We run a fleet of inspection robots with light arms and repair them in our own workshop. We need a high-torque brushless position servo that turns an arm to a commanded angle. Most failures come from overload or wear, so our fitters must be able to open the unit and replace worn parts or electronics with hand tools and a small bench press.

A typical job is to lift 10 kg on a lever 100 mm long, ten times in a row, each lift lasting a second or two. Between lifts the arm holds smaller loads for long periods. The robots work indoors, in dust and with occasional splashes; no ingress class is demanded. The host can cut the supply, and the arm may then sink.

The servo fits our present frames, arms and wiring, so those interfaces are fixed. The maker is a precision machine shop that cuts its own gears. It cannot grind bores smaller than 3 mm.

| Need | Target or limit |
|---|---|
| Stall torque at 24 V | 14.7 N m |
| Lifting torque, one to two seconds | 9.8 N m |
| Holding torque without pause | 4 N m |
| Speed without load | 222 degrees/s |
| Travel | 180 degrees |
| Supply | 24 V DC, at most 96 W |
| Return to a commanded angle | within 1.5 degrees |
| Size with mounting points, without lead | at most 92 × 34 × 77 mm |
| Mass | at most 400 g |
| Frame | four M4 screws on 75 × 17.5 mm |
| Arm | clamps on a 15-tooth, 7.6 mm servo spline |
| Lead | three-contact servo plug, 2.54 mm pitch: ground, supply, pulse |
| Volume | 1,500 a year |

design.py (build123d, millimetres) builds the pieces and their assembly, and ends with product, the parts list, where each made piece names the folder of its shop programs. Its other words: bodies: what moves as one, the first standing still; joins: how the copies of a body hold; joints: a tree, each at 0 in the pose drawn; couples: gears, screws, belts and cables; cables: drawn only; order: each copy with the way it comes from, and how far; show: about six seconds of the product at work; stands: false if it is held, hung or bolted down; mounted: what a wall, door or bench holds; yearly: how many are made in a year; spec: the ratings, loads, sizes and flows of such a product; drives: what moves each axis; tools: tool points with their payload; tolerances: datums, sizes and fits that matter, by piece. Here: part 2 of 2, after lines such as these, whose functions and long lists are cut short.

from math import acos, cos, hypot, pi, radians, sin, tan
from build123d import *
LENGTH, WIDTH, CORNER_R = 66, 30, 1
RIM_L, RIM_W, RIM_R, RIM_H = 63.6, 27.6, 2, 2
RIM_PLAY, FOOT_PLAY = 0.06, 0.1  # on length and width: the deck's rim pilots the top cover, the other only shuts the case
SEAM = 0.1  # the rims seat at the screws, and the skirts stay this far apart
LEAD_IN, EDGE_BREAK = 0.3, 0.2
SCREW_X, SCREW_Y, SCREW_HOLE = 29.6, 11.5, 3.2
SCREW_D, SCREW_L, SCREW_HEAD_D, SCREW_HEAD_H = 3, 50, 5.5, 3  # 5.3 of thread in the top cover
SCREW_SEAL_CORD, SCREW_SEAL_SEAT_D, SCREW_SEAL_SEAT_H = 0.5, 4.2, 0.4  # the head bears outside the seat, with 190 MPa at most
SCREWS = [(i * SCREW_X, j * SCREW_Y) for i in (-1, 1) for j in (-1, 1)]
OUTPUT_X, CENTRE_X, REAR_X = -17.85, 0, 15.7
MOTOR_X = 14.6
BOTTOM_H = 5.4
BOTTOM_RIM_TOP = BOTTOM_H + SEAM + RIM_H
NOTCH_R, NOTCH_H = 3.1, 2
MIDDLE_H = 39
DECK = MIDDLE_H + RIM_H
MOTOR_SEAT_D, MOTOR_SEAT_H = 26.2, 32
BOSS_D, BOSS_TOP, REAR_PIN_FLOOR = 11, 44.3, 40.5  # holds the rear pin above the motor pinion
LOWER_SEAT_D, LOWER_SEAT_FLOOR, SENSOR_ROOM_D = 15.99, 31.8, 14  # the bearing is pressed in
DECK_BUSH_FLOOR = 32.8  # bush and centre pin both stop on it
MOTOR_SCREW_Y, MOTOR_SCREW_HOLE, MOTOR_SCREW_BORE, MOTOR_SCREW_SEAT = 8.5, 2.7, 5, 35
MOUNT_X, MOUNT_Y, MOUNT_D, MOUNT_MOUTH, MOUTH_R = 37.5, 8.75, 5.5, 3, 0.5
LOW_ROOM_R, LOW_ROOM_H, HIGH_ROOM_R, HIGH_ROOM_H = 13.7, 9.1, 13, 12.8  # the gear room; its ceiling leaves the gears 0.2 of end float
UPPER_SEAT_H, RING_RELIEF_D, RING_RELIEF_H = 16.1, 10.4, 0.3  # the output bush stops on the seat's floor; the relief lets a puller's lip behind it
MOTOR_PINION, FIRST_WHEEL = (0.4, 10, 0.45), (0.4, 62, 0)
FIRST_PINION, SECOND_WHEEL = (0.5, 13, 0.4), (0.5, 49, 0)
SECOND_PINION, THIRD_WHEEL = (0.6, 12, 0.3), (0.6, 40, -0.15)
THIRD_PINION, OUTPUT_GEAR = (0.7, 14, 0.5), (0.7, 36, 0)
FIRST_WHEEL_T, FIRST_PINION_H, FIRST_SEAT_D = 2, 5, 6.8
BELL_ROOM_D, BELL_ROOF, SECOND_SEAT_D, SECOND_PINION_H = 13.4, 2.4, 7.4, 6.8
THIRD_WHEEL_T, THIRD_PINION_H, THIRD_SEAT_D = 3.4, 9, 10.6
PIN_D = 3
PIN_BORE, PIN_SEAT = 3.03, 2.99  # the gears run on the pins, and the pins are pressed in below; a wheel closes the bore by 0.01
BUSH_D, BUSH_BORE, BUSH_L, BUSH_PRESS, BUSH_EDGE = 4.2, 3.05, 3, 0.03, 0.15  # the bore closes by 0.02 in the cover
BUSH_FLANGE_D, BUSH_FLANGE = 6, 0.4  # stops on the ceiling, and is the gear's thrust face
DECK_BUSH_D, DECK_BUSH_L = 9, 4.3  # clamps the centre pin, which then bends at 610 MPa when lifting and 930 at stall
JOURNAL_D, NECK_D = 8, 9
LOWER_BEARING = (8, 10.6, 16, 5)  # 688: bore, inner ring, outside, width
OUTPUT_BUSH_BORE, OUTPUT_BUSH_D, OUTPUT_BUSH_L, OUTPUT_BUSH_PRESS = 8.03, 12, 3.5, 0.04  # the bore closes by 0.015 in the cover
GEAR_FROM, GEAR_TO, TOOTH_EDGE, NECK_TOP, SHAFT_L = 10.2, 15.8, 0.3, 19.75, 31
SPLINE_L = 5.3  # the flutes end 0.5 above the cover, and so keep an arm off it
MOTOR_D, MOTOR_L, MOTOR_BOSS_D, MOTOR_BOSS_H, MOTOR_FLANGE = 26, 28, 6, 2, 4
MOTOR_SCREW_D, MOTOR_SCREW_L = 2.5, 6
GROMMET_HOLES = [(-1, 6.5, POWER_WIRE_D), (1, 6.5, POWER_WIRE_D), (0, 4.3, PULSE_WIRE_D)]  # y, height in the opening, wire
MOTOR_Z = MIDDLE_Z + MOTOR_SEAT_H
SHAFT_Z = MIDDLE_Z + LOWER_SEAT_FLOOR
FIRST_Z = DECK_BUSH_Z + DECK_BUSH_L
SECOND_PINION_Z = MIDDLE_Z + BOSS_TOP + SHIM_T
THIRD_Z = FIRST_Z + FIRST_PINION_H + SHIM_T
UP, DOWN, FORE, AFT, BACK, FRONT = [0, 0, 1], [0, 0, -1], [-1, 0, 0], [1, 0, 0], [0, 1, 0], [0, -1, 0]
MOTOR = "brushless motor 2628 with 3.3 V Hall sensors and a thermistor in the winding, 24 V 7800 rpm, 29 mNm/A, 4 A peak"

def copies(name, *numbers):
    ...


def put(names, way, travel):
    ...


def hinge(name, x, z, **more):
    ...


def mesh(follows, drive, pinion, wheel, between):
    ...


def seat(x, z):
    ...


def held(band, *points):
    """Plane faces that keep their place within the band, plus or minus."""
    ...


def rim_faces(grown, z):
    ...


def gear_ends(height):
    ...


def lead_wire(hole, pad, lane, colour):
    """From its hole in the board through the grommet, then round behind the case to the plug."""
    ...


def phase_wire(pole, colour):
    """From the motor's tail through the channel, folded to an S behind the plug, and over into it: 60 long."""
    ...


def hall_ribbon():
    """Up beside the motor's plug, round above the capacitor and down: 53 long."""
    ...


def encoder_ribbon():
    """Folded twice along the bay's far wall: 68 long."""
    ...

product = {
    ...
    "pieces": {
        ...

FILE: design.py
        # The pad is a soft, ceramic-filled silicone of 3 W/m K
        "Thermal pad": {"folder": "thermal_pad", "material": "silicone", "finish": "#8fa3b8 rubber"},
        "Control board": {"folder": "control_board", "material": "FR4", "finish": "green"},
        "Encoder board": {"folder": "encoder_board", "material": "FR4", "finish": "green"},
        "Motor stator": {"bought": MOTOR, "material": "steel", "finish": "zinc steel", "grams": 64,
                         "threads": [{"male": False, "d": MOTOR_SCREW_D, "pitch": 0.45, "from": [0, y, 0], "to": [0, y, -MOTOR_FLANGE]} for y in (-MOTOR_SCREW_Y, MOTOR_SCREW_Y)]},
        "Motor rotor": {"bought": MOTOR, "material": "steel", "finish": "steel", "grams": 18},
        "Heat-sink paste": {"bought": "heat-sink paste, 3 W/m K", "material": "silicone", "finish": "white rubber"},
        "Lower bearing outer ring": {"bought": "BEARING 688"},
        "Lower bearing inner ring": {"bought": "BEARING 688"},
        "Centre pin": {"bought": "hardened and ground needle roller DIN 5402 3x21.8", "material": "bearing steel 100Cr6", "finish": "steel"},
        "Rear pin": {"bought": "hardened and ground dowel pin ISO 8734 3x14", "material": "bearing steel 100Cr6", "finish": "steel"},
        "Seam key": {"bought": "ISO2338 2x3"},
        "Thrust shim": {"bought": "hardened shim washer 3x5x0.2", "material": "spring steel", "finish": "steel"},
        "Encoder magnet": {"bought": "diametric neodymium magnet 5x2, grade N35SH, to 150 C", "material": "steel", "finish": "chrome", "grams": 0.3},
        "Shaft seal": {"bought": "ORING 6.5x1", "material": "rubber FKM", "finish": "#14967f rubber"},
        "Case seal": {"bought": "O-ring 55 x 0.7 NBR", "material": "rubber NBR", "finish": "black rubber"},
        "Screw seal": {"bought": "ORING 3x0.5", "material": "rubber NBR", "finish": "black rubber"},
        "Case screw, thread lock": {"bought": "ISO4762 M3x50", "finish": "blackened steel"},
        "Motor screw, thread lock": {"bought": "ISO4762 M2.5x6"},
        "Board screw, thread lock": {"bought": "ISO4762 M2x6"},
        "Motor socket": {"bought": "Nano-Fit header, 3 poles, 6.5 A", "material": "PA6", "finish": "black plastic", "grams": 0.6},
        "Motor plug": {"bought": "Nano-Fit plug, 3 poles, 6.5 A", "material": "PA6", "finish": "black plastic", "grams": 0.6},
        "Hall socket": {"bought": "PicoBlade header, 6 poles", "material": "PA6", "finish": "white plastic", "grams": 0.15},
        "Hall plug": {"bought": "PicoBlade plug, 6 poles", "material": "PA6", "finish": "white plastic", "grams": 0.1},
        "Encoder socket": {"bought": "PicoBlade header, 3 poles", "material": "PA6", "finish": "white plastic", "grams": 0.1},
        "Encoder plug": {"bought": "PicoBlade plug, 3 poles", "material": "PA6", "finish": "white plastic", "grams": 0.1},
        "Lead plug": {"bought": "servo plug, 3 poles at 2.54 mm, for the 24 V DC supply and the pulse", "material": "PA6", "finish": "black plastic", "grams": 0.5},
    },
    "bodies": {
        "case": ["Middle case-1"],
        "output": ["Output shaft-1", "Lower bearing inner ring-1", "Shaft seal-1", "Magnet holder-1", "Encoder magnet-1"],
        "third gear": ["Third wheel-1", "Third pinion-1", *copies("Seam key", 1, 2)],
        "second gear": ["Second wheel-1", "Second pinion-1"],
        "first gear": ["First wheel-1", "First pinion-1"],
        "rotor": ["Motor rotor-1", "Motor pinion-1"],
    },
    "joins": [
        # These bearing rings are transition fits, pushed home
        ["Lower bearing outer ring-1", "Middle case-1", "press"],
        ["Lower bearing inner ring-1", "Output shaft-1", "press"],
        # Retaining compound, good to 180 C; the motor pinion's torque goes through the shaft's flat.
        ["Magnet holder-1", "Output shaft-1", "glue"], ["Encoder magnet-1", "Magnet holder-1", "glue"], ["Motor pinion-1", "Motor rotor-1", "glue"],
        ["Seam key-1", "Third wheel-1", "glue"], ["Seam key-2", "Third wheel-1", "glue"],
        ["Seam key-1", "Third pinion-1", "glue"], ["Seam key-2", "Third pinion-1", "glue"],
        ["Deck bush-1", "Middle case-1", "press"], ["Pin bush-1", "Top cover-1", "press"], ["Pin bush-2", "Top cover-1", "press"],
        ["Output bush-1", "Top cover-1", "press"],
        ["Centre pin-1", "Deck bush-1", "press"], ["Rear pin-1", "Middle case-1", "press"],
        ["First wheel-1", "First pinion-1", "press"], ["Second wheel-1", "Second pinion-1", "press"], ["Third wheel-1", "Third pinion-1", "press"],
        ["Motor socket-1", "Control board-1", "solder"], ["Hall socket-1", "Control board-1", "solder"],
        ["Encoder socket-1", "Control board-1", "solder"], ["Encoder socket-2", "Encoder board-1", "solder"],
        # The motor's plug latches and the others have friction locks; all are undone by hand
        ["Motor plug-1", "Motor socket-1", "press"], ["Hall plug-1", "Hall socket-1", "press"],
        ["Encoder plug-1", "Encoder socket-1", "press"], ["Encoder plug-2", "Encoder socket-2", "press"],
    ],
    "joints": [
        hinge("output", OUTPUT_X, SHAFT_Z + GEAR_TO, range=[-90, 90]),  # the controller's travel; there is no stop
        hinge("third gear", CENTRE_X, THIRD_Z), hinge("second gear", REAR_X, SECOND_PINION_Z),
        hinge("first gear", CENTRE_X, FIRST_Z), hinge("rotor", MOTOR_X, MOTOR_Z),
    ],
    "couples": [
        mesh("third gear", "output", THIRD_PINION, OUTPUT_GEAR, ["Third pinion-1", "Output shaft-1"]),
        mesh("second gear", "third gear", SECOND_PINION, THIRD_WHEEL, ["Second pinion-1", "Third wheel-1"]),
        mesh("first gear", "second gear", FIRST_PINION, SECOND_WHEEL, ["First pinion-1", "Second wheel-1"]),
        mesh("rotor", "first gear", MOTOR_PINION, FIRST_WHEEL, ["Motor pinion-1", "First wheel-1"]),
    ],
    # 150 kgf cm at stall, 60 degrees in 0.27 s unloaded. 29 mN m/A x 3.8 A x 200.3 x 0.7 = 15.5 N m.
    "drives": [{"joint": "output", "by": ["Motor stator-1", "Motor rotor-1"], "rated": 9.8, "peak": 14.7, "speed": 222, "brake": False}],
    # The 10 kg hang on a lever, 100 mm from the axis; the lever is not part of the servo
    "tools": [{"on": "Output shaft-1", "at": [OUTPUT_X, 0, SHAFT_Z + SHAFT_L], "payload_kg": 10}],
    # Rails: 24 V (9 to 30), 3.8 A at stall, from the host through the lead's red and black wires to J1 of the control board;
    #   there it passes a 5 A fuse and a MOSFET that blocks a reversed supply.
    #   8 V, 65 mA, from its step-down converter, for the gate drivers and the regulator; 3.3 V, 55 mA, from that, for controller and sensors.
    # Motor: three half bridges of 60 V MOSFETs, J2, three phase wires. Hall sensors and the winding's thermistor: timer and analogue inputs, J3, six-core ribbon.
    # The shunt holds the current to 3.8 A at any supply, and to 2.9 A after two seconds.
    # If a falling load lifts the rail over 31 V, or the thermistor stops the motor, the lower MOSFETs short the winding, which takes the energy.
    # Output encoder: analogue input, J4, three-core ribbon. Command: 500 to 2500 us on the lead's white wire.
    # The servo has no brake, fan or stop button: the host's stop cuts the 24 V.
    "cables": [
        lead_wire(GROMMET_HOLES[0], -1, 1, "black rubber"), lead_wire(GROMMET_HOLES[1], 1, 0, "red rubber"), lead_wire(GROMMET_HOLES[2], 0, -1, "white rubber"),
        phase_wire(-1, "yellow rubber"), phase_wire(0, "blue rubber"), phase_wire(1, "green rubber"),
        hall_ribbon(), encoder_ribbon(),
    ],
    # The gear side goes first, while the lower bearing's inner ring can be backed through the sensor's room. Pins, teeth and output bush are greased.
    # The heat-sink paste is spread on the motor's can before the motor goes into its seat. The case seals are greased, and so is the shaft seal, which slides through the output bush as the cover goes on.
    # The seam keys stand in the pinion first, and clock the wheel before the press grips.
    # The control board is plugged in a nest beside the upturned case, parts up and 10 below the case's mouth, where all three service loops reach;
    # then it is turned over into the case with its lead and grommet, and the loops fold into the bay. The case screws get 0.7 N m (1.2 kN).
    "order": [
        {"put": ["Middle case-1"]},
        put(["Lower bearing outer ring-1", "Lower bearing inner ring-1"], UP, 15),
        put(["Deck bush-1", "Rear pin-1"], UP, 15),
        put("Centre pin-1", UP, 12),
        {"group": "motor", "steps": [{"put": ["Motor stator-1", "Motor rotor-1"]}, put("Motor pinion-1", UP, 6), put("Heat-sink paste-1", DOWN, 30)]},
        put("@motor", DOWN, 42),
        put(copies("Motor screw, thread lock", 1, 2), UP, 16),
        {"group": "first gear", "steps": [{"put": ["First wheel-1"]}, put("First pinion-1", UP, 4)]},
        put("@first gear", UP, 20),
        put(copies("Thrust shim", 1, 2), UP, 14),
        {"group": "second gear", "steps": [{"put": ["Second wheel-1"]}, put("Second pinion-1", UP, 4)]},
        put("@second gear", UP, 18),
        {"group": "output", "steps": [{"put": ["Output shaft-1"]}, put("Magnet holder-1", DOWN, 6), put("Encoder magnet-1", DOWN, 4)]},
        put("@output", UP, 30),
        {"group": "third gear", "steps": [{"put": ["Third pinion-1"]}, put(copies("Seam key", 1, 2), UP, 5), put("Third wheel-1", UP, 5)]},
        put("@third gear", UP, 22),
        put("Shaft seal-1", UP, 10),
        put("Case seal-1", UP, 26),
        {"group": "top", "steps": [{"put": ["Top cover-1"]}, put([*copies("Pin bush", 1, 2), "Output bush-1"], DOWN, 18)]},
        put("@top", UP, 26),
        {"group": "encoder", "steps": [{"put": ["Encoder board-1"]}, put("Encoder socket-2", DOWN, 5), put("Encoder plug-2", DOWN, 6)]},
        put("@encoder", DOWN, 28),
        put(copies("Board screw, thread lock", 3, 4), DOWN, 32),
        {"group": "controller", "steps": [{"put": ["Control board-1"]}, put(["Motor socket-1", "Hall socket-1", "Encoder socket-1"], UP, 5),
                                          put(["Motor plug-1", "Hall plug-1", "Encoder plug-1"], UP, 10)]},
        put("@controller", DOWN, 15),
        put("Grommet-1", DOWN, 12),
        put(copies("Board screw, thread lock", 1, 2), DOWN, 10),
        {"group": "bottom", "steps": [{"put": ["Bottom cover-1"]}, put(["Thermal pad-1", "Case seal-2"], UP, 6), put(copies("Screw seal", 1, 2, 3, 4), DOWN, 4)]},
        put("@bottom", DOWN, 8),
        put(copies("Case screw, thread lock", 1, 2, 3, 4), DOWN, 55),
        put("Lead plug-1", UP, 5),
    ],
    "show": [{"move": {"output": 90}, "seconds": 1.2}, {"move": {"output": -90}, "seconds": 2}, {"move": {"output": 45}, "seconds": 1.5}, {"move": {"output": 0}, "seconds": 1}],
    # Rim and rebate never bind and keep 0.12 of play at most; the gears keep 0.09 to 0.31 of end float, and the output shaft's neck 0.08 at least under its bush.
    "tolerances": {
        "Middle case": {"general": "ISO 2768-fH", "datums": [[0, RIM_W / 2 - LEAD_IN - 0.1, DECK], [0, RIM_W / 2, MIDDLE_H + 1], [RIM_L / 2, 0, MIDDLE_H + 1]], "features": [
            seat(OUTPUT_X, LOWER_SEAT_FLOOR + 1), seat(CENTRE_X, DECK_BUSH_FLOOR + 1), seat(REAR_X, REAR_PIN_FLOOR + 1), seat(MOTOR_X, MOTOR_SEAT_H + 1),
            *held(0.015, *rim_faces(0, MIDDLE_H + 1)), *held(0.02, *rim_faces(FOOT_PLAY / 2, RIM_H - 0.5)),
            *held(0.02, (OUTPUT_X, SENSOR_ROOM_D / 2 + 0.5, LOWER_SEAT_FLOOR), (CENTRE_X, PIN_D, DECK_BUSH_FLOOR), (REAR_X + PIN_D, 0, BOSS_TOP), (0, WIDTH / 2 - 0.1, MIDDLE_H)),
            *held(0.03, (0, WIDTH / 2 - 0.1, 0), (SCREW_X, 0, RIM_H))]},
        "Top cover": {"general": "ISO 2768-fH", "datums": [[SCREW_X, SCREW_Y - SCREW_D, RIM_H - SEAM], [0, (RIM_W + RIM_PLAY) / 2, 1.5], [(RIM_L + RIM_PLAY) / 2, 0, 1.5]], "features": [
            *(seat(x, HIGH_ROOM_H + 1) for x in (OUTPUT_X, CENTRE_X, REAR_X)), *held(0.015, *rim_faces(RIM_PLAY / 2, 1.5)),
            *held(0.02, (CENTRE_X, BUSH_FLANGE_D, HIGH_ROOM_H), (OUTPUT_X, RING_RELIEF_D / 2 + 0.4, UPPER_SEAT_H), (MOUNT_X, 0, 0))]},
        "Bottom cover": {"general": "ISO 2768-fH", "datums": [[SCREW_X, 0, BOTTOM_RIM_TOP], [0, RIM_W / 2, BOTTOM_H + 1], [RIM_L / 2, 0, BOTTOM_H + 1]], "features": [
            *held(0.02, *rim_faces(0, BOTTOM_H + 1), (0, WIDTH / 2 - 0.1, BOTTOM_H)),
            *held(0.02, *((x, y + SCREW_SEAL_SEAT_D / 2 + dy, NOTCH_H + dz) for x, y in SCREWS for dy, dz in ((0.3, 0), (-0.2, SCREW_SEAL_SEAT_H))))]},
        "Output shaft": {"datums": [[JOURNAL_D / 2 + 0.25, 0, LOWER_BEARING[3]]], "features": [
            {"at": [JOURNAL_D / 2, 0, NECK_TOP + OUTPUT_BUSH_L / 2], "size": "h6", "ra": 0.4}, *held(0.01, (JOURNAL_D / 2 + 0.25, 0, NECK_TOP))]},
        "First pinion": gear_ends(FIRST_PINION_H), "Second pinion": gear_ends(SECOND_PINION_H), "Third pinion": gear_ends(THIRD_PINION_H),
        "Pin bush": {"datums": [[BUSH_FLANGE_D / 2 - 0.4, 0, BUSH_FLANGE]], "features": [
            {"at": [(BUSH_D + BUSH_PRESS) / 2, 0, BUSH_L / 2], "size": "h6"}, *held(0.02, (BUSH_D / 2, 0, 0))]},
        "Output bush": {"datums": [[(JOURNAL_D + OUTPUT_BUSH_D) / 4, 0, 0]], "features": [
            {"at": [(OUTPUT_BUSH_D + OUTPUT_BUSH_PRESS) / 2, 0, OUTPUT_BUSH_L / 2], "size": "h6"}, {"at": [OUTPUT_BUSH_BORE / 2, 0, OUTPUT_BUSH_L / 2], "size": "H7"},
            *held(0.02, ((JOURNAL_D + OUTPUT_BUSH_D) / 4, 0, OUTPUT_BUSH_L))]},
        "Deck bush": {"datums": [[PIN_D, 0, 0]], "features": [
            {"at": [(DECK_BUSH_D + BUSH_PRESS) / 2, 0, DECK_BUSH_L / 2], "size": "h6"}, {"at": [PIN_SEAT / 2, 0, DECK_BUSH_L / 2], "size": "H6"}, *held(0.02, (PIN_D, 0, DECK_BUSH_L))]},
    },
    "stands": False,
    "mounted": ["Top cover-1"],
    "spec": {"grams": 350, "volts": 24, "watts": 96,
             "loads": [{"joint": "output", "newton_metres": 14.7}, {"on": "Output shaft-1", "newtons": 98, "way": [0, -1, 0], "at": [OUTPUT_X, 0, SHAFT_Z + SHAFT_L - SPLINE_L / 2]}]},
}
